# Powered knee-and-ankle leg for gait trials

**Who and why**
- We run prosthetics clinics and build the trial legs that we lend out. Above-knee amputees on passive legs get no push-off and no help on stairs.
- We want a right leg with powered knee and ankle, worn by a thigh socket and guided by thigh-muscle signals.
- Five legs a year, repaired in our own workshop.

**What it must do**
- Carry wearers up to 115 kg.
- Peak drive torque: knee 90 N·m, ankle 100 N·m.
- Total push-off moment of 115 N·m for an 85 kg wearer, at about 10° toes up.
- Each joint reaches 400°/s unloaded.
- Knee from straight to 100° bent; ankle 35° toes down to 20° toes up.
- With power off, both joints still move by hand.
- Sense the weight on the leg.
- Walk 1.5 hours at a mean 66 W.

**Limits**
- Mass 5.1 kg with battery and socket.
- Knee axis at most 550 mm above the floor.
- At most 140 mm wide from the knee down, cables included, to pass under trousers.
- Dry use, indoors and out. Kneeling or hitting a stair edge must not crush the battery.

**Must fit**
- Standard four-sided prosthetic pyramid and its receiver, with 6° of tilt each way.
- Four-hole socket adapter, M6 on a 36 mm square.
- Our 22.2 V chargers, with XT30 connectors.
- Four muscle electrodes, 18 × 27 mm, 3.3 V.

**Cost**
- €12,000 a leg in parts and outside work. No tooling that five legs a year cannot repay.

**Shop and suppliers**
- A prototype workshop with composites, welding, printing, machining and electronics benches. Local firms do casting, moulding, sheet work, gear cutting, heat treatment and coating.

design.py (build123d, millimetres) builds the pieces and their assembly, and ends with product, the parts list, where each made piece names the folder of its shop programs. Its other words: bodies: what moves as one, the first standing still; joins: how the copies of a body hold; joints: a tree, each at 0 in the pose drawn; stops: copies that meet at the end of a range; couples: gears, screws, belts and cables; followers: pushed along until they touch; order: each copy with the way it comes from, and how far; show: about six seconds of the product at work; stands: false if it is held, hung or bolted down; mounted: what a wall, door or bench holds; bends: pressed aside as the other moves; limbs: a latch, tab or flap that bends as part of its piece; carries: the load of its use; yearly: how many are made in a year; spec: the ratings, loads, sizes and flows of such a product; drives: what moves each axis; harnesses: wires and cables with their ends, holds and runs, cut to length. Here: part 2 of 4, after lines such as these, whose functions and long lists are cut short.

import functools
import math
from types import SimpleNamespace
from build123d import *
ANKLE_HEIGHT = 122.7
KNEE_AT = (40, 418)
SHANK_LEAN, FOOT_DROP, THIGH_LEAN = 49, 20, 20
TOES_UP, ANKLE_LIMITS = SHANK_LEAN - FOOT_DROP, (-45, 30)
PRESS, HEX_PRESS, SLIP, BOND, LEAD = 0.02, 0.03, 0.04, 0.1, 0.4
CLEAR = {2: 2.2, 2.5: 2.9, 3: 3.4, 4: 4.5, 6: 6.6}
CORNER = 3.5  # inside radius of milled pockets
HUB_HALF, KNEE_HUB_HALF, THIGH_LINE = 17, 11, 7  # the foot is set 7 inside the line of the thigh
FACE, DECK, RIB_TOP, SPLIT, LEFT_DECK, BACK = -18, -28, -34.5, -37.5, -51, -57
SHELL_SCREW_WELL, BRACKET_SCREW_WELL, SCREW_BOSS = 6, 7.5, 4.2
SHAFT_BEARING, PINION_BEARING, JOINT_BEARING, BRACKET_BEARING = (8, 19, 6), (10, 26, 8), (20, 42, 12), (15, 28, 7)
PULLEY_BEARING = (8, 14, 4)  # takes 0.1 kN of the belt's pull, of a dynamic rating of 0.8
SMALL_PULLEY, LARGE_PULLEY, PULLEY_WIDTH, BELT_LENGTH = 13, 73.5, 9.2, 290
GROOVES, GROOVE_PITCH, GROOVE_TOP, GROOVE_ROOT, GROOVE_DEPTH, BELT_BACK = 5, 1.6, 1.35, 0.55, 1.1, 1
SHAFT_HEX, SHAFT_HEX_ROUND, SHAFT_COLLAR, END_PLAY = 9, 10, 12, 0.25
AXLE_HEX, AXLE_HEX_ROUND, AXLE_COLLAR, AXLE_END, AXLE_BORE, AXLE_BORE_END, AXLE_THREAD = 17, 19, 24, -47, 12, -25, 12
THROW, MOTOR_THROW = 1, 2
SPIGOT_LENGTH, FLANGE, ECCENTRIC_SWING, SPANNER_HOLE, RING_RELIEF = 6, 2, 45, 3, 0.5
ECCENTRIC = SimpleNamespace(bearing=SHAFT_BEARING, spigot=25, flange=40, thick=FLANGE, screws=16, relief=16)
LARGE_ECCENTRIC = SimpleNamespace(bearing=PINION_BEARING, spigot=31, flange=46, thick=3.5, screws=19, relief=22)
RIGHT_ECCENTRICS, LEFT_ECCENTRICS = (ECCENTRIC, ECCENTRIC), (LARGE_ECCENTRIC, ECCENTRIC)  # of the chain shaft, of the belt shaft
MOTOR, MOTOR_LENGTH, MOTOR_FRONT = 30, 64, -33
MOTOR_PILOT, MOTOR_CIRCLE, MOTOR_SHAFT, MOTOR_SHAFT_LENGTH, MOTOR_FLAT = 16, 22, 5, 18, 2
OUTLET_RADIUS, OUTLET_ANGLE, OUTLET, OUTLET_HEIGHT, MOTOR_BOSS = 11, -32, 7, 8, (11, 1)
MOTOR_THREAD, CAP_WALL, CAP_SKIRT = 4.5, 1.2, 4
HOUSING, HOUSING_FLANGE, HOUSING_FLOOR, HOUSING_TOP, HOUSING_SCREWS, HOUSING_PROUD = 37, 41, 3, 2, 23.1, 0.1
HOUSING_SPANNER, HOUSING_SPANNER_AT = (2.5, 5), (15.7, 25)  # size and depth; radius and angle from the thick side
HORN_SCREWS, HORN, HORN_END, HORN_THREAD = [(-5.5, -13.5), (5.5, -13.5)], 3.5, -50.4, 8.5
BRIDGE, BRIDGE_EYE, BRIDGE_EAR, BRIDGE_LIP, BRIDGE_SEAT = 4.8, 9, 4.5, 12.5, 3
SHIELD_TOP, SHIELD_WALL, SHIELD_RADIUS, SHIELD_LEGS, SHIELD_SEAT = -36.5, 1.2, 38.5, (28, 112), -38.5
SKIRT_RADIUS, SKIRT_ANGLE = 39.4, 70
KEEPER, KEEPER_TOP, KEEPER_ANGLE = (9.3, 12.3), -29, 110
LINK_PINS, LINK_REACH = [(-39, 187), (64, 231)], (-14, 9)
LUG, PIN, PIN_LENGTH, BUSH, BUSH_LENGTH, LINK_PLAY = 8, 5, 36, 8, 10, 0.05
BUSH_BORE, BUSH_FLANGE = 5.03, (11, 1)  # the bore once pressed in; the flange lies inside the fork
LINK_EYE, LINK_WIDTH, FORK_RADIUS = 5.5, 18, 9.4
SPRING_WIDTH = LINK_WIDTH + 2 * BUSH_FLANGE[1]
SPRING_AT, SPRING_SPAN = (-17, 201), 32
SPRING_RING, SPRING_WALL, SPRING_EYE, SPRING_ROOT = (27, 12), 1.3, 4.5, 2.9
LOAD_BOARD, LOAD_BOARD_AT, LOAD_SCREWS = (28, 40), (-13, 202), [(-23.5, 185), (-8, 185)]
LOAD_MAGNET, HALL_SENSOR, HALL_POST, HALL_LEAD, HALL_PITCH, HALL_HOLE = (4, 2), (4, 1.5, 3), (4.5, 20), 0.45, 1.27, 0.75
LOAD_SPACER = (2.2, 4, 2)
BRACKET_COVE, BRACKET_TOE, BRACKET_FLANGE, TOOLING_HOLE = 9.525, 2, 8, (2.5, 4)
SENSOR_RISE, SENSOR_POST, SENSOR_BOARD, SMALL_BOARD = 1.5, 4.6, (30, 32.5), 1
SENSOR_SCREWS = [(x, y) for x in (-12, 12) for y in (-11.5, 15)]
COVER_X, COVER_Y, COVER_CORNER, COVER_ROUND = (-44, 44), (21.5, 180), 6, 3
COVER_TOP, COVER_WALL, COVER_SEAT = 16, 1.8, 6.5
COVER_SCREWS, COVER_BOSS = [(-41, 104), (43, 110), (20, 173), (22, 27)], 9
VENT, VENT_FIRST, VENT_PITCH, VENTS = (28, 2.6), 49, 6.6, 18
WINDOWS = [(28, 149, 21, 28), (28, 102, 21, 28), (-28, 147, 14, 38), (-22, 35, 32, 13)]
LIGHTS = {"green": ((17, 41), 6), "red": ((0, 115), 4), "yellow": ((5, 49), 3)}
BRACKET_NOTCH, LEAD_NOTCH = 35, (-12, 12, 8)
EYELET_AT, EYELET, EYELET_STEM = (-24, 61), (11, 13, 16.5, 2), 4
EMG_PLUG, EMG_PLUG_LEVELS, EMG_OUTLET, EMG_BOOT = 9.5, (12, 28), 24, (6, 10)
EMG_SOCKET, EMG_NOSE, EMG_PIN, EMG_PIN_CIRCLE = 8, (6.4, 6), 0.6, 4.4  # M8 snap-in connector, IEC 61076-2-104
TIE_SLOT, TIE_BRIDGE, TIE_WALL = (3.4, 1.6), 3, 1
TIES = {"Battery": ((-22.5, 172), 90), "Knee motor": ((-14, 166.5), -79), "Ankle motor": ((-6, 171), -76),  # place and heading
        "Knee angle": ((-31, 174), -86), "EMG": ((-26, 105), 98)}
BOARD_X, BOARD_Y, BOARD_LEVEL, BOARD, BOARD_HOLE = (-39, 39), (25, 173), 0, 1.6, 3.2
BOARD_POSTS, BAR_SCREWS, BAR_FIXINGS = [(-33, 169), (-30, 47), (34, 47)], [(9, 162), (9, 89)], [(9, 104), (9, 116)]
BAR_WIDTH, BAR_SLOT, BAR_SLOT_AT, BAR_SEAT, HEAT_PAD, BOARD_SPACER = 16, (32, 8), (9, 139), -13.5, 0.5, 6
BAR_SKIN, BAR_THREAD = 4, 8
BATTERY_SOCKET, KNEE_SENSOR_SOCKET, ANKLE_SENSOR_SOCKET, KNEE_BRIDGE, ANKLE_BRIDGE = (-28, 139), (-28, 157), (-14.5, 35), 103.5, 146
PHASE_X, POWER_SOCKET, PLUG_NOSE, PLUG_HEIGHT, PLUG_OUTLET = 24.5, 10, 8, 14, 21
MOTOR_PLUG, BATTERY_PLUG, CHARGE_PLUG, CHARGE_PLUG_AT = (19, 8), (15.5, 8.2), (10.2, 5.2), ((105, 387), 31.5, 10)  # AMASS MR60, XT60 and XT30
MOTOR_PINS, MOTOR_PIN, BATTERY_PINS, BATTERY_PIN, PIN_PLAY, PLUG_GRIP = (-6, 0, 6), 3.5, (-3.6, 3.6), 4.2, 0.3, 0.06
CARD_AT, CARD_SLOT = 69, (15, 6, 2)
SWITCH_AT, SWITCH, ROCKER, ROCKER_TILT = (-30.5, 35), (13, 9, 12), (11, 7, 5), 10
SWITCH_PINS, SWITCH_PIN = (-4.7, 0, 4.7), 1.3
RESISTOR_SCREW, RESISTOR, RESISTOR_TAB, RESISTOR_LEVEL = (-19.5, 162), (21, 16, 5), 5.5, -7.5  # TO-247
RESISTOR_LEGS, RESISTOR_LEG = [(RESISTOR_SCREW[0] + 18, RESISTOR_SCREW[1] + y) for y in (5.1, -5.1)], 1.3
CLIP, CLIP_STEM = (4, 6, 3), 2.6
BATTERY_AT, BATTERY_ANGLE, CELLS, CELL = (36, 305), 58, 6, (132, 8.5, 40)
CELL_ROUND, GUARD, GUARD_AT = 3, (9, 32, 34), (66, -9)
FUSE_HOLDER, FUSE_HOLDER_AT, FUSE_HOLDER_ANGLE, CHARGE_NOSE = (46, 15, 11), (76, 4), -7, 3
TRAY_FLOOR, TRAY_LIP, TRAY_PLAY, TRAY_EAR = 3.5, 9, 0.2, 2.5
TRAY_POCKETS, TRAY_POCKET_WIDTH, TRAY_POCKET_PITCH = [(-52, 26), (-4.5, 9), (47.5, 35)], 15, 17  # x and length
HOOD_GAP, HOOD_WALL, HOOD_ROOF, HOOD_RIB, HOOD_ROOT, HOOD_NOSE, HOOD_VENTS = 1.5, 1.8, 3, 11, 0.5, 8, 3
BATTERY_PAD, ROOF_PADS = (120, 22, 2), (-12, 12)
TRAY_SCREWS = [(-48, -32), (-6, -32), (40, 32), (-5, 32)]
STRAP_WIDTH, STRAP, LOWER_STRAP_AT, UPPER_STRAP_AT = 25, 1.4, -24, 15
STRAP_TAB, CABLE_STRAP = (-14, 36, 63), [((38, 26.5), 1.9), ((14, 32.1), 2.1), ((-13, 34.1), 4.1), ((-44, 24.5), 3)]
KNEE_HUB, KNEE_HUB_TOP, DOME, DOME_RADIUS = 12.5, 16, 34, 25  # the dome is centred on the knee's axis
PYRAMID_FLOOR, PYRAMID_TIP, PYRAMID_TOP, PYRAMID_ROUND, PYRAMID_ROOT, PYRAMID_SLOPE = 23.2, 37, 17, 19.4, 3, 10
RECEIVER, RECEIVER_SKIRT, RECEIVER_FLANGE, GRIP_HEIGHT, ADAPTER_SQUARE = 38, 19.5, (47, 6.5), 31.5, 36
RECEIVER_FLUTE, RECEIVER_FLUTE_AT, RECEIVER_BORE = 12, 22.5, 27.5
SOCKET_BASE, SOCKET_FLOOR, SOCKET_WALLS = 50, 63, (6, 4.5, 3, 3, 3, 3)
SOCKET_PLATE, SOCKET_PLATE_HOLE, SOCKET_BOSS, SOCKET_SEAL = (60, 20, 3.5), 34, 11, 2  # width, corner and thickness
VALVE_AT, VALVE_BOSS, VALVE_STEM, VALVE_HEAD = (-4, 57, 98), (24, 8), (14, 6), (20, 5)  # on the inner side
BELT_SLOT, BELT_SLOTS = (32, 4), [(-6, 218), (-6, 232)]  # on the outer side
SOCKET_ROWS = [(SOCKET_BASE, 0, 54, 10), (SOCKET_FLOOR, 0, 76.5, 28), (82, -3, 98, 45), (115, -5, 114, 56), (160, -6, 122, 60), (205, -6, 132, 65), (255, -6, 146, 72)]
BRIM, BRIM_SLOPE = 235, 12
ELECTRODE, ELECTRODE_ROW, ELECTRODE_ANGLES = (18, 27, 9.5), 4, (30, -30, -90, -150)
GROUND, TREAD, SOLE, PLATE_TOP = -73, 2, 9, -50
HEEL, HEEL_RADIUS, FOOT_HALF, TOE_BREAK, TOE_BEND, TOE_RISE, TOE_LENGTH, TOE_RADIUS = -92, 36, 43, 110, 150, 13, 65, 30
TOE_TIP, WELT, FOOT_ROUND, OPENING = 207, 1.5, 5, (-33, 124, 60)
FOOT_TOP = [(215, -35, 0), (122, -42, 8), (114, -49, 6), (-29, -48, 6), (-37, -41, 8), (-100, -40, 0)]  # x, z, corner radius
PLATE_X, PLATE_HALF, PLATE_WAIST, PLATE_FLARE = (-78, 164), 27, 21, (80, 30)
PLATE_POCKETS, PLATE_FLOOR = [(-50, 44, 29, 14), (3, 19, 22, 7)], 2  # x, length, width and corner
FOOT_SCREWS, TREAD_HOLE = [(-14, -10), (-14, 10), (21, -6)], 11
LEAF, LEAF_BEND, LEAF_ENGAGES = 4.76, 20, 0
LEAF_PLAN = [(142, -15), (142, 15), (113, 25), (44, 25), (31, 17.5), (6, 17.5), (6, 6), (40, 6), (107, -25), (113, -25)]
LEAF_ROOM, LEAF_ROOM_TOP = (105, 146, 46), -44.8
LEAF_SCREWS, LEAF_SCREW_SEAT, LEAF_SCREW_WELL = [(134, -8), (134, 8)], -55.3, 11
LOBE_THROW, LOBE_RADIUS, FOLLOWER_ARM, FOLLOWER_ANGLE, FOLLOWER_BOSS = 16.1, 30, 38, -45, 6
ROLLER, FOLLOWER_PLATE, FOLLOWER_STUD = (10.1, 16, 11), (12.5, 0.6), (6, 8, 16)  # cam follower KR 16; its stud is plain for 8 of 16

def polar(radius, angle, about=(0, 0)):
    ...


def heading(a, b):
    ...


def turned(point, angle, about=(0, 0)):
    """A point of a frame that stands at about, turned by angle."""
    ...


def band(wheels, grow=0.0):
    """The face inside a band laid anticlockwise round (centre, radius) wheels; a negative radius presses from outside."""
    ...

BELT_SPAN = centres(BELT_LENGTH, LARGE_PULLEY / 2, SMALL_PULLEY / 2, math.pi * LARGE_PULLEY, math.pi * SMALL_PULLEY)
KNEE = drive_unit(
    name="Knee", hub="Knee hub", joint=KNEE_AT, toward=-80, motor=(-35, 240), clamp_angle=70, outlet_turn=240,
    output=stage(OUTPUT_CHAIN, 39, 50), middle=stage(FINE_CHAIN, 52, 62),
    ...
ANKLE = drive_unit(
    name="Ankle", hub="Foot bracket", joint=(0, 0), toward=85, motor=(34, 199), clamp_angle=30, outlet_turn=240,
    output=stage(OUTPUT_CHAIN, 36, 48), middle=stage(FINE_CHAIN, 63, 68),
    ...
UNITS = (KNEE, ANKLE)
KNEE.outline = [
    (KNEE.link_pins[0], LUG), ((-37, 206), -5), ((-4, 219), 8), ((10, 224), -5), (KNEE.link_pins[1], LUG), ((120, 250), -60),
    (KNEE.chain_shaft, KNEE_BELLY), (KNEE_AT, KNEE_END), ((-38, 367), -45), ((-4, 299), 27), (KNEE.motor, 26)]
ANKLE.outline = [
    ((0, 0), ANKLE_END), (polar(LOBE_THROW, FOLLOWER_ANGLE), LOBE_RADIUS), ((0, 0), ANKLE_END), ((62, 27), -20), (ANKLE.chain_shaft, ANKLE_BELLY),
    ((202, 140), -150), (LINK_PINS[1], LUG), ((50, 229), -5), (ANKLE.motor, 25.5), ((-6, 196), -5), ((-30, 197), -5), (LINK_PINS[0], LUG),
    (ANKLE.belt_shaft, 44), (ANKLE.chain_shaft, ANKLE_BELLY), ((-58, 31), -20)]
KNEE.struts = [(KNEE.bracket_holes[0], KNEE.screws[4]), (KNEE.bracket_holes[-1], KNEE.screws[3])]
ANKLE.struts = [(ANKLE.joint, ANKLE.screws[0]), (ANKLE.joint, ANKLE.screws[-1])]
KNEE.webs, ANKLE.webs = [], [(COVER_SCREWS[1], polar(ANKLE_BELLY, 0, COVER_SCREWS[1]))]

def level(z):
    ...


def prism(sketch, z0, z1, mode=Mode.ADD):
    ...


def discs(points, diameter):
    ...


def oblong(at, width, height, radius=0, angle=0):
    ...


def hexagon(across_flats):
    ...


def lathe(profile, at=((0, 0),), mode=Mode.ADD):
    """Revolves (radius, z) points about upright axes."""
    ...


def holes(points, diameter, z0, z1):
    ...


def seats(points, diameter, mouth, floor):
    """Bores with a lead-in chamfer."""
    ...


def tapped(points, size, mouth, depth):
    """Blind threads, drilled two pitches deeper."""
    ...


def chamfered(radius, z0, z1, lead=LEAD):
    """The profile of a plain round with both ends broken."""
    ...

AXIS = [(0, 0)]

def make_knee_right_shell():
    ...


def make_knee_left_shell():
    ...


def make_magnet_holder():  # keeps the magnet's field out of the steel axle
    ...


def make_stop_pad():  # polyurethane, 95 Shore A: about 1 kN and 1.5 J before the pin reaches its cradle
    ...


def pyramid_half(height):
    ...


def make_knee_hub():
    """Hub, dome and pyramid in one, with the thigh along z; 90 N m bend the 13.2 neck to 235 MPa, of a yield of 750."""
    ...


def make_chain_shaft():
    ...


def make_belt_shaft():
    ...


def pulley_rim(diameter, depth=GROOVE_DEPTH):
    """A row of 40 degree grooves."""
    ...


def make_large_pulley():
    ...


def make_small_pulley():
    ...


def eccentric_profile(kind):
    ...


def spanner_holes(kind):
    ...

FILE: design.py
def eccentric_slots(kind):
    arcs = [Edge.make_circle(kind.screws, start_angle=middle - ECCENTRIC_SWING, end_angle=middle + ECCENTRIC_SWING) for middle in (90, 270)]
    with BuildSketch() as slots:
        for arc in arcs:
            SlotArc(arc, CLEAR[3])
    return slots.sketch


def eccentric(kind):
    floor = kind.bearing[2] - SPIGOT_LENGTH
    with BuildPart() as mount:
        lathe(eccentric_profile(kind))
        seats([(THROW, 0)], kind.bearing[1] - PRESS / 2, -SPIGOT_LENGTH, floor)
        holes([(THROW, 0)], kind.relief, floor, floor + RING_RELIEF)
        holes(spanner_holes(kind), SPANNER_HOLE, 0, kind.thick)
        prism(eccentric_slots(kind), 0, kind.thick, Mode.SUBTRACT)
    return mount.part


def make_eccentric():
    return eccentric(ECCENTRIC)


def make_large_eccentric():
    return eccentric(LARGE_ECCENTRIC)


HOUSING_BASE = MOTOR_FRONT - HOUSING_FLOOR
HOUSING_PROFILE = [
    (0, HOUSING_BASE), ((HOUSING - SLIP) / 2, HOUSING_BASE), ((HOUSING - SLIP) / 2, FACE + HOUSING_PROUD - FLANGE),
    (HOUSING_FLANGE / 2, FACE + HOUSING_PROUD - FLANGE), (HOUSING_FLANGE / 2, FACE + HOUSING_PROUD), (HOUSING / 2, FACE + HOUSING_PROUD),
    *chamfered(HOUSING / 2, 0, HOUSING_TOP)[3:]]
MOTOR_HOLES, MOTOR_AXIS = [polar(MOTOR_CIRCLE / 2, 90 + 120 * k) for k in range(3)], [(MOTOR_THROW, 0)]
HOUSING_SPANNER_HOLES = [polar(HOUSING_SPANNER_AT[0], 180 + side * HOUSING_SPANNER_AT[1]) for side in (1, -1)]
HORN_OUTLINE = [(at, HORN) for at in HORN_SCREWS]
BRIDGE_OUTLINE = [*((at, BRIDGE_EAR) for at in HORN_SCREWS), (MOTOR_AXIS[0], BRIDGE_EYE)]


def make_motor_housing():
    """Turned 65 degrees either way with a pin spanner, it gives 3.3 of slack to fit the belt, or takes up as much."""
    with BuildPart() as housing:
        lathe(HOUSING_PROFILE)
        prism(band(HORN_OUTLINE), HOUSING_BASE, HORN_END)
        seats(MOTOR_AXIS, MOTOR + 2 * BOND, HOUSING_TOP, MOTOR_FRONT)
        holes(MOTOR_AXIS, MOTOR_PILOT, MOTOR_FRONT, HOUSING_BASE)
        holes([(x + MOTOR_THROW, y) for x, y in MOTOR_HOLES], CLEAR[3], MOTOR_FRONT, HOUSING_BASE)
        holes(HOUSING_SPANNER_HOLES, HOUSING_SPANNER[0], HOUSING_TOP, HOUSING_TOP - HOUSING_SPANNER[1])
        tapped(HORN_SCREWS, 3, HORN_END, HORN_THREAD)
    return housing.part


def make_pulley_bridge():
    """Carries the motor pulley's outboard bearing; it centres itself on the pulley and is screwed down with the belt slack."""
    with BuildPart() as bridge:
        prism(band(BRIDGE_OUTLINE), -BRIDGE, 0)
        holes(MOTOR_AXIS, BRIDGE_LIP, -BRIDGE, 0)
        seats(MOTOR_AXIS, PULLEY_BEARING[1] - PRESS / 2, 0, -PULLEY_BEARING[2])
        holes(HORN_SCREWS, CLEAR[3], -BRIDGE, 0)
        holes(HORN_SCREWS, SHELL_SCREW_WELL + 0.5, -BRIDGE, -BRIDGE_SEAT)
    return bridge.part


def make_shield():
    """Stands between the fine chain and the large pulley, with a skirt toward the output chain; its keeper lets no link climb a tooth of the fine pinion."""
    legs = [polar(SHIELD_LEGS[0], side * SHIELD_LEGS[1]) for side in (1, -1)]
    with BuildPart() as shield:
        prism(discs(AXIS, 2 * SHIELD_RADIUS), SHIELD_TOP, SHIELD_TOP - SHIELD_WALL)
        with BuildSketch(Plane.XZ.rotated((0, 0, -SKIRT_ANGLE / 2))):
            Polygon((SHIELD_RADIUS - 1, SHIELD_TOP), (SHIELD_RADIUS - 1, SHIELD_TOP - SHIELD_WALL), (SKIRT_RADIUS, SHIELD_TOP - SHIELD_WALL),
                    (SKIRT_RADIUS, LEFT_DECK), (SKIRT_RADIUS + SHIELD_WALL, LEFT_DECK), (SKIRT_RADIUS + SHIELD_WALL, SHIELD_TOP), align=None)
        revolve(axis=Axis.Z, revolution_arc=SKIRT_ANGLE)
        with BuildSketch(Plane.XZ.rotated((0, 0, 180 - KEEPER_ANGLE / 2))):
            Polygon((KEEPER[0], SHIELD_TOP), (KEEPER[1], SHIELD_TOP), (KEEPER[1], KEEPER_TOP), (KEEPER[0], KEEPER_TOP), align=None)
        revolve(axis=Axis.Z, revolution_arc=KEEPER_ANGLE)
        prism(discs(legs, 7), DECK, SHIELD_SEAT)
        holes(legs, CLEAR[3], DECK, SHIELD_SEAT)
        holes(AXIS, SHAFT_COLLAR + 3, DECK, SHIELD_SEAT)
    return shield.part


# ======== Load cell
LINK_SPAN = math.hypot(*LINK_REACH)
LINK_HOLES, SPRING_HOLES = [(0, 0), (LINK_SPAN, 0)], [(0, -SPRING_SPAN / 2), (0, SPRING_SPAN / 2)]


def make_link():
    with BuildPart() as link:
        prism(band([(at, LINK_EYE) for at in LINK_HOLES]), -LINK_WIDTH / 2, LINK_WIDTH / 2)
        seats(LINK_HOLES, PIN - PRESS, LINK_WIDTH / 2, -LINK_WIDTH / 2)
    return link.part


def load_ring_outline():
    with BuildSketch() as side:
        SlotOverall(*SPRING_RING)
        SlotCenterToCenter(SPRING_SPAN, 2 * SPRING_EYE, rotation=90)
        fillet(side.vertices().filter_by(lambda v: math.dist((abs(v.X), abs(v.Y)), (SPRING_EYE, SPRING_RING[1] / 2)) < 0.01), SPRING_ROOT)
    return side.sketch


def load_ring_slot():
    with BuildSketch() as slot:
        SlotOverall(*(size - 2 * SPRING_WALL for size in SPRING_RING))
    return slot.sketch


def make_load_ring():
    """A flat ring between two eyes, as wide as its forks; it closes 0.077 under a 115 kg wearer, at 335 MPa."""
    # The links' slope adds 9/14 of the fore-and-aft force, which the controller finds from the two joint torques and takes off
    with BuildPart() as spring:
        prism(load_ring_outline(), -SPRING_WIDTH / 2, SPRING_WIDTH / 2)
        prism(load_ring_slot(), -SPRING_WIDTH / 2, SPRING_WIDTH / 2, Mode.SUBTRACT)
        seats(SPRING_HOLES, PIN - PRESS, SPRING_WIDTH / 2, -SPRING_WIDTH / 2)
    return spring.part


# ======== Foot
SOLE_TOP = GROUND + TREAD + SOLE
TOE_AXIS = Axis((TOE_BREAK, 0, SOLE_TOP + TOE_BEND), (0, -1, 0))


def foot_plan(tip, inset=0.0):
    """The foot's outline, straight-sided from the ball to the round of the toe."""
    ball, toe = (TOE_BREAK - 10, FOOT_HALF - HEEL_RADIUS), (tip - TOE_RADIUS, FOOT_HALF - TOE_RADIUS)
    side = [(ball, HEEL_RADIUS), (toe, TOE_RADIUS)]
    return band([((HEEL + HEEL_RADIUS, 0), HEEL_RADIUS), *(((x, -y), r) for (x, y), r in side), *side[::-1]], -inset)


def sole_layer(bottom, thickness):
    """A sheet that is flat as far as the ball of the foot and rolled up from there."""
    plan, behind = foot_plan(TOE_BREAK + TOE_LENGTH), oblong((TOE_BREAK - 150, 0), 300, 100)
    with BuildPart() as layer:
        prism(plan & behind, bottom, bottom + thickness)
        revolve(layer.faces().sort_by(Axis.X)[-1], TOE_AXIS, TOE_RISE)
        toe = (Pos(0, 0, bottom) * (plan - behind)).rotate(TOE_AXIS, TOE_RISE)
        extrude(toe, amount=thickness)
    return layer.part


def tread_holes():
    """They let the foot be unscrewed with its tread on."""
    return discs(FOOT_SCREWS, TREAD_HOLE)


def make_tread():
    with BuildPart() as tread:
        add(sole_layer(GROUND, TREAD))
        prism(tread_holes(), GROUND, SOLE_TOP, Mode.SUBTRACT)
    return tread.part


def make_sole():
    with BuildPart() as sole:
        add(sole_layer(GROUND + TREAD, SOLE))
        prism(tread_holes(), GROUND, SOLE_TOP, Mode.SUBTRACT)
    return sole.part


def side_view(top):
    """What lies above the sole and below the (x, z, corner radius) points, which run from toe to heel."""
    corner = (TOE_BREAK + TOE_BEND * math.tan(math.radians(TOE_RISE / 2)), SOLE_TOP)
    points = [(top[-1][0], SOLE_TOP, 0), (*corner, TOE_BEND), (top[0][0], SOLE_TOP + (top[0][0] - corner[0]) * math.tan(math.radians(TOE_RISE)), 0), *top]
    with BuildSketch() as side:
        Polygon(*(p[:2] for p in points), align=None)
        for x, z, radius in points:
            if radius:
                fillet(side.vertices().sort_by_distance((x, z))[0], radius)
    return Plane.XZ * side.sketch


def plate_plan(grow=0.0):
    """A waist that flares to the ball of the foot."""
    ball, (x, radius) = ((TOE_BREAK, 0), PLATE_HALF), PLATE_FLARE
    return band([((PLATE_X[0] + PLATE_WAIST, 0), PLATE_WAIST), ((x, -PLATE_WAIST - radius), -radius), ball,
                 ((PLATE_X[1] - PLATE_HALF, 0), PLATE_HALF), ball, ((x, PLATE_WAIST + radius), -radius)], grow)


def plate_pockets():
    return Sketch() + [oblong((x, 0), *size) for x, *size in PLATE_POCKETS]


def make_foot_plate():
    """The keel, 42 x 12, its fibres mostly lengthwise: 170 MPa when a 115 kg wearer pushes off and 310 in a stumble at 2.5 times that weight, to be tested."""
    with BuildPart() as plate:
        prism(plate_plan(), SOLE_TOP, PLATE_TOP)
        extrude(side_view([(TOE_TIP, 0, 0), (HEEL, 0, 0)]), amount=FOOT_HALF, both=True, mode=Mode.INTERSECT)
        prism(plate_pockets(), SOLE_TOP + PLATE_FLOOR, PLATE_TOP, Mode.SUBTRACT)
        holes(FOOT_SCREWS + LEAF_SCREWS, CLEAR[6], SOLE_TOP, PLATE_TOP)
        holes(LEAF_SCREWS, LEAF_SCREW_WELL, SOLE_TOP, LEAF_SCREW_SEAT)
    return plate.part


def foot_recess(start, end, width):
    return oblong(((start + end) / 2, 0), end - start, width, 7)


def make_foot_shell():
    """Heel cup and toe cap, joined by a rail on each side of the foot plate."""
    with BuildPart() as shell:
        prism(foot_plan(TOE_TIP, WELT), SOLE_TOP, 0)
        extrude(side_view(FOOT_TOP), amount=FOOT_HALF, both=True, mode=Mode.INTERSECT)
        tops = shell.faces().filter_by(lambda f: f.normal_at().Z > 0.1).edges()
        sides = shell.faces().filter_by(lambda f: abs(f.normal_at().Z) < 0.01).edges()
        fillet([edge for edge in tops if edge in sides], FOOT_ROUND)
        prism(plate_plan(2 * BOND), GROUND, PLATE_TOP, Mode.SUBTRACT)
        prism(foot_recess(*LEAF_ROOM), GROUND, LEAF_ROOM_TOP, Mode.SUBTRACT)
        prism(foot_recess(*OPENING), PLATE_TOP - 0.5, 0, Mode.SUBTRACT)
    return shell.part


def leaf_plan():
    """A blade that tapers with its bending moment; its finger reaches back beside the foot bracket, under the roller."""
    with BuildSketch() as plan:
        Polygon(*LEAF_PLAN, align=None)
        fillet(plan.vertices(), 3)
    return plan.sketch


def leaf_slope(toes_up):
    """The blade's angle to the foot plate when it touches the roller."""
    roller, bend = polar(FOLLOWER_ARM, FOLLOWER_ANGLE - toes_up), (TOE_BREAK, PLATE_TOP + LEAF + LEAF_BEND)
    return math.degrees(math.asin((LEAF_BEND - ROLLER[1] / 2) / math.dist(roller, bend))) - heading(roller, bend)


LEAF_RISE = leaf_slope(TOES_UP)
LEAF_FREE, LEAF_ALLOWANCE = leaf_slope(LEAF_ENGAGES) - LEAF_RISE, math.radians(LEAF_RISE) * (LEAF_BEND + LEAF / 2)


def make_leaf_spring():
    """Drawn pressed down by the roller; free, it stands LEAF_FREE degrees higher."""
    # Beside the drive's 100 N m it gives 18 at 5 degrees toes up, 28 at 10 and 30 at 15; at the stop it presses with 2 kN, at 1070 MPa
    hinge = Axis((TOE_BREAK, 0, LEAF + LEAF_BEND), (0, 1, 0))
    with BuildPart() as leaf:
        prism(leaf_plan() & oblong((TOE_BREAK + 50, 0), 100, 100), 0, LEAF)
        revolve(leaf.faces().sort_by(Axis.X)[0], hinge, LEAF_RISE)
        blade = (Pos(LEAF_ALLOWANCE, 0) * leaf_plan()) & oblong((TOE_BREAK - 100, 0), 200, 100)
        extrude(blade.rotate(hinge, LEAF_RISE), amount=LEAF)
        holes(LEAF_SCREWS, 6, 0, LEAF)
    return leaf.part


# ======== Electronics and their housings
def span(xs, ys, radius, inset=0.0):
    return oblong((sum(xs) / 2, sum(ys) / 2), xs[1] - xs[0] - 2 * inset, ys[1] - ys[0] - 2 * inset, radius - inset)


COVER_OUTLINE = [
    ((COVER_X[0] + COVER_CORNER, COVER_Y[0] + COVER_CORNER), COVER_CORNER), ((COVER_X[1] - COVER_CORNER, COVER_Y[0] + COVER_CORNER), COVER_CORNER),
    ((COVER_X[1] - COVER_CORNER, COVER_Y[1] - COVER_CORNER - 4), COVER_CORNER), ((COVER_SCREWS[2][0], COVER_Y[1] - COVER_CORNER), COVER_CORNER),
    ((COVER_X[0] + COVER_CORNER, COVER_Y[1] - COVER_CORNER), COVER_CORNER)]


def tie_channel():
    """A half-round duct under a pair of slots, which turns a cable tie back out of the shut cover."""
    outer = TIE_BRIDGE / 2 + TIE_SLOT[1]
    with BuildPart() as channel:
        with BuildSketch():
            Rectangle(TIE_SLOT[0] + 2 * TIE_WALL, outer + TIE_WALL, align=(Align.CENTER, Align.MAX))
            with Locations((0, -TIE_BRIDGE / 2)):
                RectangleRounded(*TIE_SLOT, 0.5, align=(Align.CENTER, Align.MAX), mode=Mode.SUBTRACT)
        revolve(axis=Axis.X, revolution_arc=180)
    return channel.part


def make_cover():
    ceiling = COVER_TOP - COVER_WALL
    with BuildPart() as cover:
        prism(band(COVER_OUTLINE), FACE, COVER_TOP)
        fillet(cover.edges().group_by(Axis.Z)[-1], COVER_ROUND)
        prism(band(COVER_OUTLINE, -COVER_WALL), FACE, ceiling, Mode.SUBTRACT)
        with BuildSketch(level(ceiling)):
            with Locations((0, VENT_FIRST + VENT_PITCH * (VENTS - 1) / 2)), GridLocations(0, VENT_PITCH, 1, VENTS):
                SlotOverall(*VENT)
            for x, y, width, height in WINDOWS:
                with Locations((x, y)):
                    RectangleRounded(width, height, 1.5)
        extrude(amount=COVER_WALL, mode=Mode.SUBTRACT)
        prism(discs(COVER_SCREWS, COVER_BOSS), FACE, COVER_TOP + 0.5)
        holes(COVER_SCREWS, CLEAR[3], FACE, COVER_TOP)
        holes(COVER_SCREWS, SHELL_SCREW_WELL + 0.2, COVER_SEAT, COVER_TOP + 0.5)
        for at, size in LIGHTS.values():
            prism(discs([at], size + 2.4), ceiling - 2, COVER_TOP)
            holes([at], size + BOND, ceiling - 2, COVER_TOP)
        holes([EYELET_AT], EYELET[1] + 2 * BOND, ceiling, COVER_TOP)
        for at, angle in TIES.values():
            with Locations(Location((*at, ceiling), angle)):
                add(tie_channel())
            for side in (90, -90):
                prism(oblong(polar((TIE_BRIDGE + TIE_SLOT[1]) / 2, angle + side, at), *TIE_SLOT, 0.5, angle), ceiling, COVER_TOP, Mode.SUBTRACT)
        prism(oblong((0, COVER_Y[0]), BRACKET_NOTCH, 6), FACE, FACE + BRACKET_FLANGE + 0.5, Mode.SUBTRACT)
        prism(oblong((LEAD_NOTCH[0], COVER_Y[1]), LEAD_NOTCH[1], 6), FACE, LEAD_NOTCH[2], Mode.SUBTRACT)
        extrude(Plane.YZ.offset(COVER_X[1]) * oblong((CARD_AT, BOARD_LEVEL + BOARD + 1), *CARD_SLOT), amount=-2 * COVER_WALL, mode=Mode.SUBTRACT)
    return cover.part


EYELET_PROFILE = [
    (EYELET[0] / 2, -EYELET_STEM), (EYELET[1] / 2 - 0.3, -EYELET_STEM), (EYELET[1] / 2, 0.3 - EYELET_STEM), (EYELET[1] / 2, 0), (EYELET[2] / 2, 0),
    (EYELET[2] / 2, EYELET[3] - 0.8), (EYELET[2] / 2 - 0.8, EYELET[3]), (EYELET[0] / 2 + 0.8, EYELET[3]), (EYELET[0] / 2, EYELET[3] - 0.8)]


def make_eyelet():
    with BuildPart() as eyelet:
        lathe(EYELET_PROFILE)
    return eyelet.part


RESISTOR_X = RESISTOR_SCREW[0] - RESISTOR_TAB


def heat_bar_plan():
    """The bar, and the low arm that the brake resistor lies on."""
    with BuildSketch() as plan:
        add(band([(at, BAR_WIDTH / 2) for at in BAR_SCREWS]))
        with Locations((RESISTOR_X, RESISTOR_SCREW[1])):
            Rectangle(BAR_SCREWS[0][0] - RESISTOR_X, BAR_WIDTH, align=(Align.MIN, Align.CENTER))
        fillet(plan.vertices().sort_by_distance(tuple(v - BAR_WIDTH / 2 for v in BAR_SCREWS[0]))[0], 7)
    return plan.sketch


def make_heat_bar():
    """Leads the heat of the amplifiers and the brake resistor to the shell."""
    top = BOARD_LEVEL - HEAT_PAD
    with BuildPart() as bar:
        prism(band([(at, BAR_WIDTH / 2) for at in BAR_SCREWS]), FACE, top)
        prism(heat_bar_plan(), FACE, RESISTOR_LEVEL)
        holes([RESISTOR_SCREW], CLEAR[3], FACE, top)
        prism(oblong(BAR_SLOT_AT, BAR_SLOT[1], BAR_SLOT[0], CORNER), FACE, top - BAR_SKIN, Mode.SUBTRACT)
        holes(BAR_FIXINGS, CLEAR[3], FACE, top)
        holes(BAR_FIXINGS, SHELL_SCREW_WELL, BAR_SEAT, top)
        tapped(BAR_SCREWS, 3, top, -BAR_THREAD)
    return bar.part


def make_heat_pad():
    with BuildPart() as pad:
        prism(band([(at, BAR_WIDTH / 2) for at in BAR_SCREWS]), 0, HEAT_PAD)
        holes(BAR_SCREWS, CLEAR[3], 0, HEAT_PAD)
    return pad.part


EMG_PINS = [polar(EMG_PIN_CIRCLE / 2, 150 + 60 * k) for k in range(6)]
HALL_LEADS = [(SPRING_AT[0] + k * HALL_PITCH, SPRING_AT[1]) for k in (-1, 0, 1)]

def make_main_board():
    with BuildPart() as board:
        prism(span(BOARD_X, BOARD_Y, 3), 0, BOARD)
        holes(COVER_SCREWS, COVER_BOSS + 2, 0, BOARD)
        holes(BOARD_POSTS + BAR_SCREWS, BOARD_HOLE, 0, BOARD)
        holes([(BATTERY_SOCKET[0], BATTERY_SOCKET[1] + y) for y in BATTERY_PINS], BATTERY_PIN + PIN_PLAY, 0, BOARD)
        holes([(PHASE_X, bridge + y) for bridge in (KNEE_BRIDGE, ANKLE_BRIDGE) for y in MOTOR_PINS], MOTOR_PIN + PIN_PLAY, 0, BOARD)
        holes([turned(at, 0, EYELET_AT) for at in EMG_PINS], EMG_PIN + PIN_PLAY, 0, BOARD)
        holes([(SWITCH_AT[0] + x, SWITCH_AT[1]) for x in SWITCH_PINS], SWITCH_PIN + PIN_PLAY, 0, BOARD)
        holes(RESISTOR_LEGS, RESISTOR_LEG + PIN_PLAY, 0, BOARD)
        holes([RESISTOR_SCREW], SHELL_SCREW_WELL, 0, BOARD)
    return board.part


def make_angle_board():
    with BuildPart() as board:
        prism(oblong((0, (SENSOR_SCREWS[0][1] + SENSOR_SCREWS[1][1]) / 2), *SENSOR_BOARD, 1), 0, SMALL_BOARD)
        holes(SENSOR_SCREWS, CLEAR[2], 0, SMALL_BOARD)
    return board.part


def make_load_board():
    with BuildPart() as board:
        prism(oblong(LOAD_BOARD_AT, *LOAD_BOARD, 1), 0, SMALL_BOARD)
        holes(LOAD_SCREWS, CLEAR[2], 0, SMALL_BOARD)
        holes(HALL_LEADS, HALL_HOLE, 0, SMALL_BOARD)
    return board.part


def make_motor_cap():
    """Guards the end of the knee motor."""
    with BuildPart() as cap:
        prism(discs(AXIS, MOTOR + 2 * CAP_WALL), -CAP_SKIRT, MOTOR_BOSS[1] + CAP_WALL + 0.5)
        fillet(cap.edges().group_by(Axis.Z)[-1], 2)
        holes(AXIS, MOTOR + 2 * BOND, -CAP_SKIRT, 0)
        holes(AXIS, MOTOR_BOSS[0] + 0.6, 0, MOTOR_BOSS[1] + 0.5)
        prism(band([((OUTLET_RADIUS, 0), OUTLET / 2), ((MOTOR, 0), OUTLET / 2)], 0.3), 0, OUTLET_HEIGHT, Mode.SUBTRACT)
    return cap.part


PACK_HALF, PACK_BASE = CELLS * CELL[1] / 2, FACE + TRAY_FLOOR
PACK_TOP, TUNNEL = PACK_BASE + CELL[2], FACE + STRAP + 0.3
HOOD_HALF, HOOD_BASE, HOOD_CEILING = PACK_HALF + HOOD_GAP + HOOD_WALL, FACE + TRAY_EAR, PACK_TOP + HOOD_GAP
HOOD_TOP, PACK_MIDDLE = HOOD_CEILING + HOOD_ROOF, (PACK_BASE + PACK_TOP) / 2


def pack_plan(grow):
    return oblong((0, 0), CELL[0] + 2 * grow, 2 * (PACK_HALF + grow), CELL_ROUND + grow)


def hood_plan(grow=0.0):
    """The room for the cells, with a nose for the protection board."""
    x, y = CELL[0] / 2 - CELL_ROUND, PACK_HALF - CELL_ROUND
    corners = [(-x, -y), (x + HOOD_NOSE, -y), (x + HOOD_NOSE, 2 * GUARD_AT[1] + y), (x, y), (-x, y)]
    return band([(at, CELL_ROUND + HOOD_GAP) for at in corners], grow)


def tray_ears(base):
    for x, y in TRAY_SCREWS:
        prism(band([((x, y), 4), ((x, y / 2), 6)]), base, base + TRAY_EAR)


def make_battery_tray():
    """A low cradle whose lip holds the pack and centres the hood; both straps pass under it."""
    with BuildPart() as tray:
        prism(pack_plan(HOOD_GAP - TRAY_PLAY), FACE, FACE + TRAY_LIP)
        prism(hood_plan(HOOD_WALL), FACE, HOOD_BASE)
        tray_ears(FACE)
        prism(pack_plan(TRAY_PLAY), PACK_BASE, PACK_TOP, Mode.SUBTRACT)
        with BuildSketch(level(FACE)):
            for x, length in TRAY_POCKETS:
                with Locations((x, 0)), GridLocations(0, TRAY_POCKET_PITCH, 1, 3):
                    RectangleRounded(length, TRAY_POCKET_WIDTH, 2)
        extrude(amount=TUNNEL - FACE, mode=Mode.SUBTRACT)
        for x in (LOWER_STRAP_AT, UPPER_STRAP_AT):
            prism(oblong((x, 0), STRAP_WIDTH + 1, 3 * PACK_HALF), FACE, TUNNEL, Mode.SUBTRACT)
            for side in (-1, 1):
                prism(oblong((x, side * (PACK_HALF + 4.5)), STRAP_WIDTH + 1, 10), FACE, PACK_TOP, Mode.SUBTRACT)
        holes(TRAY_SCREWS, CLEAR[3], FACE, PACK_TOP)
    return tray.part


def make_battery_hood():  # hard skin in the pack's own ribbed form and pale colour
    """Shuts the cells in and leads knocks to the shell. The leads leave by a slot over the protection board, and gas by the lower end."""
    with BuildPart() as hood:
        prism(hood_plan(HOOD_WALL), HOOD_BASE, HOOD_TOP)
        fillet(hood.edges().group_by(Axis.Z)[-1], CELL_ROUND)
        with BuildSketch(Plane.YZ) as ribs:
            with Locations((0, HOOD_TOP)), GridLocations((2 * HOOD_HALF - HOOD_RIB) / (CELLS - 1), 0, CELLS, 1):
                RectangleRounded(HOOD_RIB, 2 * CELL[2], CELL_ROUND, align=(Align.CENTER, Align.MAX))
            fillet(ribs.vertices().group_by(Axis.Y)[-2], HOOD_ROOT)
        extrude(amount=CELL[0], both=True, mode=Mode.INTERSECT)
        tray_ears(HOOD_BASE)
        with BuildPart(mode=Mode.SUBTRACT) as inside:
            prism(hood_plan(), HOOD_BASE, HOOD_CEILING)
            fillet(inside.edges().group_by(Axis.Z)[-1], CELL_ROUND)
        chamfer(hood.faces().sort_by(Axis.Z)[0].inner_wires()[0].edges(), LEAD)
        prism(oblong((GUARD_AT[0] + GUARD[0] / 2, GUARD_AT[1]), *GUARD[:2], CELL_ROUND), PACK_MIDDLE, HOOD_TOP, Mode.SUBTRACT)
        with BuildSketch(Plane.YZ):
            with Locations((0, PACK_MIDDLE)), GridLocations(CELL[1], 0, HOOD_VENTS, 1):
                SlotOverall(*VENT, rotation=90)
        extrude(amount=-CELL[0], mode=Mode.SUBTRACT)
        holes(TRAY_SCREWS, CLEAR[3], FACE, PACK_TOP)
    return hood.part


def make_battery_pad():  # soft self-adhesive foam, squeezed by a quarter; it gives as the cells swell
    with BuildPart() as pad:
        prism(oblong((0, 0), *BATTERY_PAD[:2], CELL_ROUND), 0, BATTERY_PAD[2])
    return pad.part


# ======== Socket
SOCKET_AT, SOCKET_CENTRE, SOCKET_WIDTH, _ = SOCKET_ROWS[ELECTRODE_ROW]
ELECTRODE_SEATS = [Plane((*polar(SOCKET_WIDTH / 2 + 3, angle, (SOCKET_CENTRE, 0)), SOCKET_AT), x_dir=(*polar(1, angle + 90), 0), z_dir=(*polar(1, angle), 0)) for angle in ELECTRODE_ANGLES]
ADAPTER_HOLES = [(x * ADAPTER_SQUARE / 2, y * ADAPTER_SQUARE / 2) for x in (-1, 1) for y in (-1, 1)]
VALVE_SEAT = Plane(VALVE_AT, x_dir=(1, 0, 0), z_dir=(0, 1, -0.25))


def make_socket():
    """A suction socket: 12 kPa under the limb hold twice the leg's weight. Two slots at the brim take the wearer's hip belt."""
    with BuildPart() as socket:
        for rows in (SOCKET_ROWS[:2], SOCKET_ROWS[1:]):
            loft([level(z) * oblong((x, 0), width, width, radius) for z, x, width, radius in rows])
        for seat in ELECTRODE_SEATS:
            extrude(seat * oblong((0, 0), ELECTRODE[0] + 8, ELECTRODE[1] + 8, 6), amount=-7)
        extrude(VALVE_SEAT * discs(AXIS, VALVE_BOSS[0]), amount=-VALVE_BOSS[1])
        loft([level(z) * oblong((x, 0), width - 2 * wall, width - 2 * wall, radius - wall)
              for (z, x, width, radius), wall in zip(SOCKET_ROWS[1:], SOCKET_WALLS)], mode=Mode.SUBTRACT)
        split(bisect_by=Plane((0, 0, BRIM), z_dir=(0, math.tan(math.radians(BRIM_SLOPE)), 1)), keep=Keep.BOTTOM)
        for seat in ELECTRODE_SEATS:
            extrude(seat * oblong((0, 0), ELECTRODE[0] + 0.4, ELECTRODE[1] + 0.4, 2), amount=-15, mode=Mode.SUBTRACT)
        prism(oblong((0, 0), RECEIVER_FLANGE[0] + 0.6, RECEIVER_FLANGE[0] + 0.6, 6), SOCKET_BASE, SOCKET_BASE + RECEIVER_FLANGE[1], Mode.SUBTRACT)
        holes(ADAPTER_HOLES, SOCKET_BOSS + 0.4, SOCKET_BASE, SOCKET_FLOOR)
        extrude(VALVE_SEAT * discs(AXIS, VALVE_STEM[0] + 0.4), amount=-2 * VALVE_BOSS[1], mode=Mode.SUBTRACT)
        with BuildSketch(Plane.XZ):
            with Locations(*BELT_SLOTS):
                SlotOverall(*BELT_SLOT)
        extrude(amount=SOCKET_ROWS[-1][2], mode=Mode.SUBTRACT)
    return socket.part


def socket_plate_plan():
    return oblong((0, 0), SOCKET_PLATE[0], SOCKET_PLATE[0], SOCKET_PLATE[1])


SOCKET_BOSS_END = SOCKET_BASE + RECEIVER_FLANGE[1] - SOCKET_FLOOR


def make_socket_plate():
    """Spreads the knee's moment over the socket's floor; its bosses stand on the receiver, so the screws clamp only metal."""
    with BuildPart() as plate:
        prism(socket_plate_plan(), 0, SOCKET_PLATE[2])
        prism(discs(ADAPTER_HOLES, SOCKET_BOSS), SOCKET_BOSS_END, 0)
        holes(AXIS, SOCKET_PLATE_HOLE, 0, SOCKET_PLATE[2])
        with Locations(level(SOCKET_PLATE[2])), Locations(*ADAPTER_HOLES):
            CounterSinkHole(CLEAR[6] / 2, 1.12 * 6, counter_sink_angle=90)
    return plate.part


def make_socket_seal():  # covers the plate and its screws
    with BuildPart() as seal:
        prism(socket_plate_plan(), 0, SOCKET_SEAL)
    return seal.part


# ======== Bought parts
KEY = {2: 1.5, 2.5: 2, 3: 2.5, 4: 3, 6: 5, 8: 4}
CAP_HEAD, BUTTON_HEAD = {2: 3.8, 3: 5.5, 4: 7}, {3: 5.7, 6: 10.5}


@functools.cache
def screw(standard, size, length):
    r, tip = size / 2, 0.12 * size
    heads = {
        "ISO4762": lambda: [(r, 0), (CAP_HEAD[size] / 2, 0), (CAP_HEAD[size] / 2, 0.9 * size), (0.45 * CAP_HEAD[size], size)],
        "ISO7380": lambda: [(r, 0), (BUTTON_HEAD[size] / 2, 0), *((BUTTON_HEAD[size] * a, size * b) for a, b in ((0.5, 0.08), (0.45, 0.22), (0.36, 0.4), (0.24, 0.55)))],
        "ISO10642": lambda: [(r, -0.62 * size), (1.12 * size, 0)],
        "ISO4026": lambda: [(r, 0)]}
    head = heads[standard]()
    key = KEY[size] if standard == "ISO4762" else size / 2 if standard == "ISO4026" else round(1.6 * KEY[size]) / 2
    with BuildPart() as fastener:
        lathe([(0, -length), (r - tip, -length), (r, tip - length), *head, (0, head[-1][1])])
        prism(hexagon(key), head[-1][1], head[-1][1] - 0.4 * size, Mode.SUBTRACT)
    return fastener.part


@functools.cache
def pin(diameter, length):
    with BuildPart() as dowel:
        lathe(chamfered(diameter / 2, 0, length, min(diameter, length) / 10))
    return dowel.part


@functools.cache
def ring(bore, outside, width):
    with BuildPart() as sleeve:
        prism(discs(AXIS, outside), 0, width)
        holes(AXIS, bore, 0, width)
    return sleeve.part


def inner_ring(bore, outside, width):
    return ring(bore, bore + 0.32 * (outside - bore), width)


def outer_ring(bore, outside, width):
    return ring(bore + 0.32 * (outside - bore) + 0.1, outside, width)


def axle_spacer(u):
    return ring(BRACKET_BEARING[0] + BOND, AXLE_HEX_ROUND, u.inside - u.hub_ends[1])


def make_link_bush():
    with BuildPart() as bush:
        prism(discs(AXIS, BUSH + PRESS), 0, BUSH_LENGTH)
        prism(discs(AXIS, BUSH_FLANGE[0]), 0, BUSH_FLANGE[1])
        holes(AXIS, BUSH_BORE, 0, BUSH_LENGTH)
    return bush.part


def make_follower_stud():
    plate, top = FOLLOWER_PLATE[1] - 0.05, ROLLER[2] + 2 * FOLLOWER_PLATE[1]
    with BuildPart() as stud:
        lathe(chamfered(FOLLOWER_STUD[0] / 2, -FOLLOWER_STUD[2], top))
        prism(discs(AXIS, ROLLER[0] - 0.1), 0, top)
        for z in (0, top - plate):
            prism(discs(AXIS, FOLLOWER_PLATE[0]), z, z + plate)
        prism(hexagon(4), top, top - 4, Mode.SUBTRACT)
    return stud.part


def chain_loop(chain, pins):
    """A closed bush chain: inner and outer links in turn."""
    links = list(zip(pins, pins[1:] + pins[:1]))
    inner = Sketch([band([(a, chain.height / 2), (b, chain.height / 2)]) for a, b in links[::2]])
    outer = Sketch([band([(a, 0.43 * chain.height), (b, 0.43 * chain.height)]) for a, b in links[1::2]])
    half, edge = chain.inner / 2, chain.rows[-1] + chain.inner / 2 + chain.plate
    with BuildPart() as loop:
        prism(discs(pins, chain.pin), -chain.width / 2, chain.width / 2)
        for row in chain.rows:
            prism(discs(pins, chain.bush), row - half, row + half)
            prism(inner, row + half, row + half + chain.plate)
            prism(inner, row - half, row - half - chain.plate)
        prism(outer, edge, edge + chain.plate)
        prism(outer, -edge, -edge - chain.plate)
        if len(chain.rows) > 1:
            prism(outer, chain.rows[0] + half + chain.plate, chain.rows[1] - half - chain.plate)
    return loop.part


def make_belt():
    r, ribs = LARGE_PULLEY / 2, pulley_rim(LARGE_PULLEY, GROOVE_DEPTH - 0.3)
    path = band([((0, 0), r), ((BELT_SPAN, 0), SMALL_PULLEY / 2)]).outer_wire()
    with BuildPart() as belt:
        with BuildSketch(Plane.XZ.rotated((0, 0, heading((0, 0), tuple(path @ 0))))):
            Polygon(*ribs, (r + BELT_BACK, ribs[-1][1]), (r + BELT_BACK, ribs[0][1]), align=None)
        sweep(path=path)
    return belt.part


def make_motor():
    """Its front face lies on z = 0; the leads leave a boss on its back."""
    with BuildPart() as motor:
        lathe(chamfered(MOTOR / 2, 0, MOTOR_LENGTH))
        prism(discs(AXIS, MOTOR_PILOT - SLIP), 0, -1.5)
        prism(discs(AXIS, MOTOR_BOSS[0]), MOTOR_LENGTH, MOTOR_LENGTH + MOTOR_BOSS[1])
        holes(AXIS, MOTOR_BOSS[0] - 4, MOTOR_LENGTH, MOTOR_LENGTH + MOTOR_BOSS[1])
        prism(discs([polar(OUTLET_RADIUS, OUTLET_ANGLE)], OUTLET), MOTOR_LENGTH, MOTOR_LENGTH + OUTLET_HEIGHT)
        holes(AXIS, MOTOR_SHAFT + SLIP, -1.5, MOTOR_LENGTH - 4)
        holes(MOTOR_HOLES, 3, 0, MOTOR_THREAD)
    return motor.part


def make_rotor():
    with BuildPart() as rotor:
        lathe(chamfered(MOTOR_SHAFT / 2, -MOTOR_SHAFT_LENGTH, MOTOR_LENGTH - 4.05))
        prism(oblong((MOTOR_FLAT + 1, 0), 2, MOTOR_SHAFT), -MOTOR_SHAFT_LENGTH, -3, Mode.SUBTRACT)
    return rotor.part


def make_battery():
    with BuildPart() as cell:
        Box(CELL[0], CELL[1], CELL[2], align=(Align.CENTER, Align.CENTER, Align.MIN))
        fillet(cell.edges(), CELL_ROUND)
    with BuildPart() as pack:
        with GridLocations(0, CELL[1], 1, CELLS):
            add(cell.part)
    return pack.part


def make_battery_guard():
    with BuildPart() as guard:
        Box(*GUARD, align=(Align.MIN, Align.CENTER, Align.MAX))
        fillet(guard.edges().filter_by_position(Axis.X, 1, GUARD[0] + 1), 2)
    return guard.part


def make_fuse_holder():
    with BuildPart() as holder:
        Box(*FUSE_HOLDER, align=(Align.CENTER, Align.CENTER, Align.MIN))
        fillet(holder.edges(), 3)
    return holder.part


def strap_loop(over):
    """A strap under the tray and round the wheels given, across the battery's hood."""
    wheels = [((0.5 - HOOD_HALF, TUNNEL + 1), 1), ((HOOD_HALF - 0.5, TUNNEL + 1), 1), *over]
    extrude(Plane.YZ * (band(wheels, STRAP) - band(wheels)), amount=STRAP_WIDTH / 2, both=True)


def make_battery_strap():
    half = STRAP_WIDTH / 2
    with BuildPart() as strap:
        strap_loop([((side * (HOOD_HALF - CELL_ROUND), HOOD_TOP - CELL_ROUND), CELL_ROUND) for side in (1, -1)])
        with BuildSketch(level(HOOD_TOP + STRAP)) as tab:
            Polygon((-half, STRAP_TAB[0]), (half, STRAP_TAB[0]), (half, STRAP_TAB[1]), (-3, STRAP_TAB[2]), (-half, STRAP_TAB[1]), align=None)
            fillet(tab.vertices().sort_by(Axis.Y)[-1], 5)
        extrude(amount=STRAP)
    return strap.part


def make_cable_strap():
    with BuildPart() as strap:
        strap_loop(CABLE_STRAP)
    return strap.part


GRIPS = [Rot(0, 0, 90 * k) * Pos(pyramid_half(GRIP_HEIGHT), 0, GRIP_HEIGHT) * Rot(0, 90 + PYRAMID_SLOPE, 0) for k in range(4)]


def make_receiver():
    """It tilts 7 degrees each way on the dome; tilted fully, it clears shell and bracket up to 113 degrees of bend."""
    top = SOCKET_BASE + RECEIVER_FLANGE[1]
    with BuildPart() as receiver:
        prism(discs(AXIS, RECEIVER), RECEIVER_SKIRT, SOCKET_BASE)
        chamfer(receiver.edges().group_by(Axis.Z)[0], 1)
        holes([polar(RECEIVER_FLUTE_AT, 45 + 90 * k) for k in range(4)], RECEIVER_FLUTE, RECEIVER_SKIRT, SOCKET_BASE)
        prism(oblong((0, 0), RECEIVER_FLANGE[0], RECEIVER_FLANGE[0], 6), SOCKET_BASE, top)
        Sphere(DOME_RADIUS, mode=Mode.SUBTRACT)
        holes(AXIS, RECEIVER_BORE, 0, top)
        holes(ADAPTER_HOLES, 6, SOCKET_BASE, top)
        with Locations(*GRIPS):
            Cylinder(4, 15, align=(Align.CENTER, Align.CENTER, Align.MIN), mode=Mode.SUBTRACT)
    return receiver.part


def make_electrode():
    """An amplifier case with a flange, and three skin contacts."""
    width, height, depth = ELECTRODE
    with BuildPart() as electrode:
        prism(oblong((0, 0), width + 4, height + 4, 4), 0, depth - 6)
        fillet(electrode.edges().group_by(Axis.Z)[-1], 1)
        prism(oblong((0, 0), width, height, 2), 0, -6)
        for y in (-9, 0, 9):
            prism(oblong((0, y), width - 5, 5, 1), -6, -7.5)
    return electrode.part


def make_suction_valve():
    """Lets air out as the limb goes in; its button lets air back to take the leg off."""
    with BuildPart() as valve:
        lathe(chamfered(VALVE_HEAD[0] / 2, 0, VALVE_HEAD[1], 1))
        prism(discs(AXIS, VALVE_STEM[0]), -VALVE_STEM[1], 0)
        prism(discs(AXIS, VALVE_STEM[0] / 2), 0, VALVE_HEAD[1] + 2)
        holes(AXIS, VALVE_STEM[0] / 2, -VALVE_STEM[1], 0)
    return valve.part


def make_hall_sensor():
    """Hangs from the load board into the middle of the ring, where sideways rock does not reach it."""
    with BuildPart() as sensor:
        prism(discs([SPRING_AT], HALL_POST[0]), -HALL_POST[1], 0)
        prism(oblong(SPRING_AT, *HALL_SENSOR[:2]), -HALL_POST[1] - HALL_SENSOR[2], 0)
        prism(discs(HALL_LEADS, HALL_LEAD), 0, SMALL_BOARD + 0.5)
    return sensor.part


def make_brake_resistor():
    middle = RESISTOR_LEVEL + RESISTOR[2] / 2
    with BuildPart() as resistor:
        prism(oblong((RESISTOR_X + RESISTOR[0] / 2, RESISTOR_SCREW[1]), *RESISTOR[:2]), RESISTOR_LEVEL, RESISTOR_LEVEL + RESISTOR[2])
        holes([RESISTOR_SCREW], CLEAR[3], RESISTOR_LEVEL, BOARD_LEVEL)
        for x, y in RESISTOR_LEGS:
            prism(band([((x - 4, y), RESISTOR_LEG / 2), ((x, y), RESISTOR_LEG / 2)]), middle - 0.4, middle + 0.4)
        prism(discs(RESISTOR_LEGS, RESISTOR_LEG), middle, BOARD_LEVEL + BOARD + 1)
    return resistor.part


def make_power_switch():
    """Its rocker lies level with the cover, where a finger reaches it and a knock does not."""
    with BuildPart() as switch:
        prism(oblong((0, 0), *SWITCH[:2], 0.5), 0, SWITCH[2])
        with Locations(Pos(0, 0, SWITCH[2]) * Rot(0, ROCKER_TILT, 0)):
            Box(*ROCKER)
        prism(discs([(x, 0) for x in SWITCH_PINS], SWITCH_PIN), -2 * BOARD, 0)
    return switch.part


def make_emg_socket():
    with BuildPart() as socket:
        prism(discs(AXIS, EMG_SOCKET), BOARD_LEVEL + BOARD, EMG_PLUG_LEVELS[0])
        prism(discs(AXIS, EMG_NOSE[0]), EMG_PLUG_LEVELS[0], EMG_PLUG_LEVELS[0] + EMG_NOSE[1])
        prism(discs(EMG_PINS, EMG_PIN), BOARD_LEVEL - BOARD, BOARD_LEVEL + BOARD)
    return socket.part


def make_emg_plug():
    """An elbow that is pushed on through the eyelet, with the cover shut."""
    with BuildPart() as plug:
        prism(discs(AXIS, EMG_PLUG), *EMG_PLUG_LEVELS)
        fillet(plug.edges().sort_by(Axis.Z)[-1], 0.8)
        extrude(Plane.XZ * discs([(0, EMG_OUTLET)], EMG_BOOT[0]), amount=-EMG_BOOT[1])
        holes(AXIS, EMG_NOSE[0] - PLUG_GRIP, EMG_PLUG_LEVELS[0], EMG_PLUG_LEVELS[0] + EMG_NOSE[1])
    return plug.part


def plug_nose(length, width):
    return oblong((0, 0), width - 1.6, length - 1.6, 1.2)


def power_socket(length, width, pins, diameter):
    with BuildPart() as socket:
        prism(oblong((0, 0), width, length, 2), -POWER_SOCKET, 0)
        prism(plug_nose(length, width), -PLUG_NOSE, 0, Mode.SUBTRACT)
        prism(discs([(0, y) for y in pins], diameter), -POWER_SOCKET, -POWER_SOCKET - 2 * BOARD)
    return socket.part


def power_plug(length, width, nose=PLUG_NOSE):
    """A plug in its black heat-shrink boot."""
    with BuildPart() as plug:
        prism(oblong((0, 0), width, length, 2), 0, PLUG_HEIGHT)
        fillet(plug.edges().group_by(Axis.Z)[-1], 1.5)
        prism(plug_nose(length + PLUG_GRIP, width + PLUG_GRIP), -nose, 0)
    return plug.part


def make_charging_cap():
    with BuildPart() as cap:
        prism(oblong((0, 0), *CHARGE_PLUG[::-1], 2), -CHARGE_NOSE - 1, 0)
        prism(plug_nose(*CHARGE_PLUG), -CHARGE_NOSE, 0, Mode.SUBTRACT)
    return cap.part


def make_cable_clip():
    with BuildPart() as clip:
        prism(discs(AXIS, CLIP_STEM), 0.8, 0.5 - TOOLING_HOLE[1])
        add(Pos(0, -CLIP[2] / 2, CLIP[1] / 2) * Rot(-90, 0, 0) * ring(*CLIP))
    return clip.part


def light_pipe(size):
    with BuildPart() as pipe:
        prism(discs(AXIS, size + 1), COVER_TOP, COVER_TOP + 1.2)
        fillet(pipe.edges().sort_by(Axis.Z)[-1], 1)
        prism(discs(AXIS, size), BOARD_LEVEL + BOARD + 2, COVER_TOP)
    return pipe.part


# ======== Where things stand
UPRIGHT, FLIP = Rot(-90, 0, 0), Rot(180, 0, 0)
SHANK = Pos(0, 0, ANKLE_HEIGHT) * Rot(90, 0, 0) * Rot(0, 0, -SHANK_LEAN)


def on_shank(at, z=0.0, angle=0.0):
    return SHANK * Pos(*at, z) * Rot(0, 0, angle)


def output(u, z=0.0):
    return on_shank(u.joint, z, u.phase)


def bracket_frame(u):
    return on_shank(u.joint, 0, u.bracket_angle)


def motor_frame(u, z=0.0):
    return on_shank(u.motor, z, u.housing_angle + u.outlet_turn)


def housing_frame(u, z=0.0):
    return on_shank(u.housing, z, u.housing_angle)


def rotor_frame(u, z=0.0):
    return on_shank(u.motor, z, heading(u.motor, u.belt_shaft))


def both_sides(at, z, angle=0.0, middle=(DECK + LEFT_DECK) / 2):
    """A place in the right shell and its mirror image in the left."""
    return [on_shank(at, z, angle), on_shank(at, 2 * middle - z, angle) * FLIP]


def eccentric_places(u):
    """The kind and place of each eccentric: right and left of the chain shaft, then of the belt shaft."""
    return [pair for (at, angle), *kinds in zip(u.eccentrics, RIGHT_ECCENTRICS, LEFT_ECCENTRICS) for pair in zip(kinds, both_sides(at, DECK + SPIGOT_LENGTH, angle))]


THIGH, FOOT, PACK = output(KNEE, THIGH_LINE) * UPRIGHT, output(ANKLE) * UPRIGHT, on_shank(BATTERY_AT, 0, BATTERY_ANGLE)
MOUNTS, IN_ECCENTRIC = [pair for u in UNITS for pair in eccentric_places(u)], Pos(THROW, 0, -SPIGOT_LENGTH)
SMALL_MOUNTS, LARGE_MOUNTS = ([place for kind, place in MOUNTS if kind is wanted] for wanted in (ECCENTRIC, LARGE_ECCENTRIC))
LINK_ENDS = KNEE.link_pins + ANKLE.link_pins
PLUG_LEVEL, CHARGER = BOARD_LEVEL + BOARD + POWER_SOCKET, on_shank(*CHARGE_PLUG_AT) * Rot(0, 90, 0)
KNEE_CLIP = on_shank(turned(KNEE.bracket_posts[1][0], KNEE.bracket_angle, KNEE_AT), KNEE.outside, -8)
FUSES, LOAD_LEVEL = PACK * Pos(*FUSE_HOLDER_AT, HOOD_TOP) * Rot(0, 0, FUSE_HOLDER_ANGLE), FACE + LOAD_SPACER[2]
HOOD_LINING = [*(Pos(0, y, HOOD_CEILING) * FLIP for y in ROOF_PADS), *(Pos(0, side * (PACK_HALF + HOOD_GAP), PACK_MIDDLE) * Rot(side * 90, 0, 0) for side in (1, -1))]
RING_ROOF = on_shank(polar(SPRING_RING[1] / 2 - SPRING_WALL, 90, SPRING_AT), LOAD_LEVEL - HALL_POST[1] - HALL_SENSOR[2] / 2) * Rot(90, 0, 0)

if __name__ == "__main__":
    bush, holder, pad, link, electrode = make_link_bush(), make_magnet_holder(), make_stop_pad(), make_link(), make_electrode()
    small_eccentric, large_eccentric, pulley_bridge = make_eccentric(), make_large_eccentric(), make_pulley_bridge()
    chain_shaft, belt_shaft, large_pulley, small_pulley, belt = make_chain_shaft(), make_belt_shaft(), make_large_pulley(), make_small_pulley(), make_belt()
    housing, motor, rotor, shield, angle_board = make_motor_housing(), make_motor(), make_rotor(), make_shield(), make_angle_board()
    battery_pad = make_battery_pad()
    assembly = Compound(children=[
        THIGH * make_socket(),  # Socket-1
        *[THIGH * seat.location * electrode for seat in ELECTRODE_SEATS],  # Electrode
        THIGH * VALVE_SEAT.location * make_suction_valve(),  # Suction valve-1
        THIGH * Pos(0, 0, SOCKET_FLOOR) * make_socket_plate(),  # Socket plate-1
        *[THIGH * Pos(*at, SOCKET_FLOOR + SOCKET_PLATE[2]) * screw("ISO10642", 6, 16) for at in ADAPTER_HOLES],  # Socket screw
        THIGH * Pos(0, 0, SOCKET_FLOOR + SOCKET_PLATE[2]) * make_socket_seal(),  # Socket seal-1
        THIGH * make_receiver(),  # Pyramid receiver-1
        *[THIGH * grip * Pos(0, 0, 12) * screw("ISO4026", 8, 12) for grip in GRIPS],  # Alignment screw
        THIGH * make_knee_hub(),  # Knee hub-1
        SHANK * make_knee_right_shell(),  # Knee right shell-1
        SHANK * make_knee_left_shell(),  # Knee left shell-1
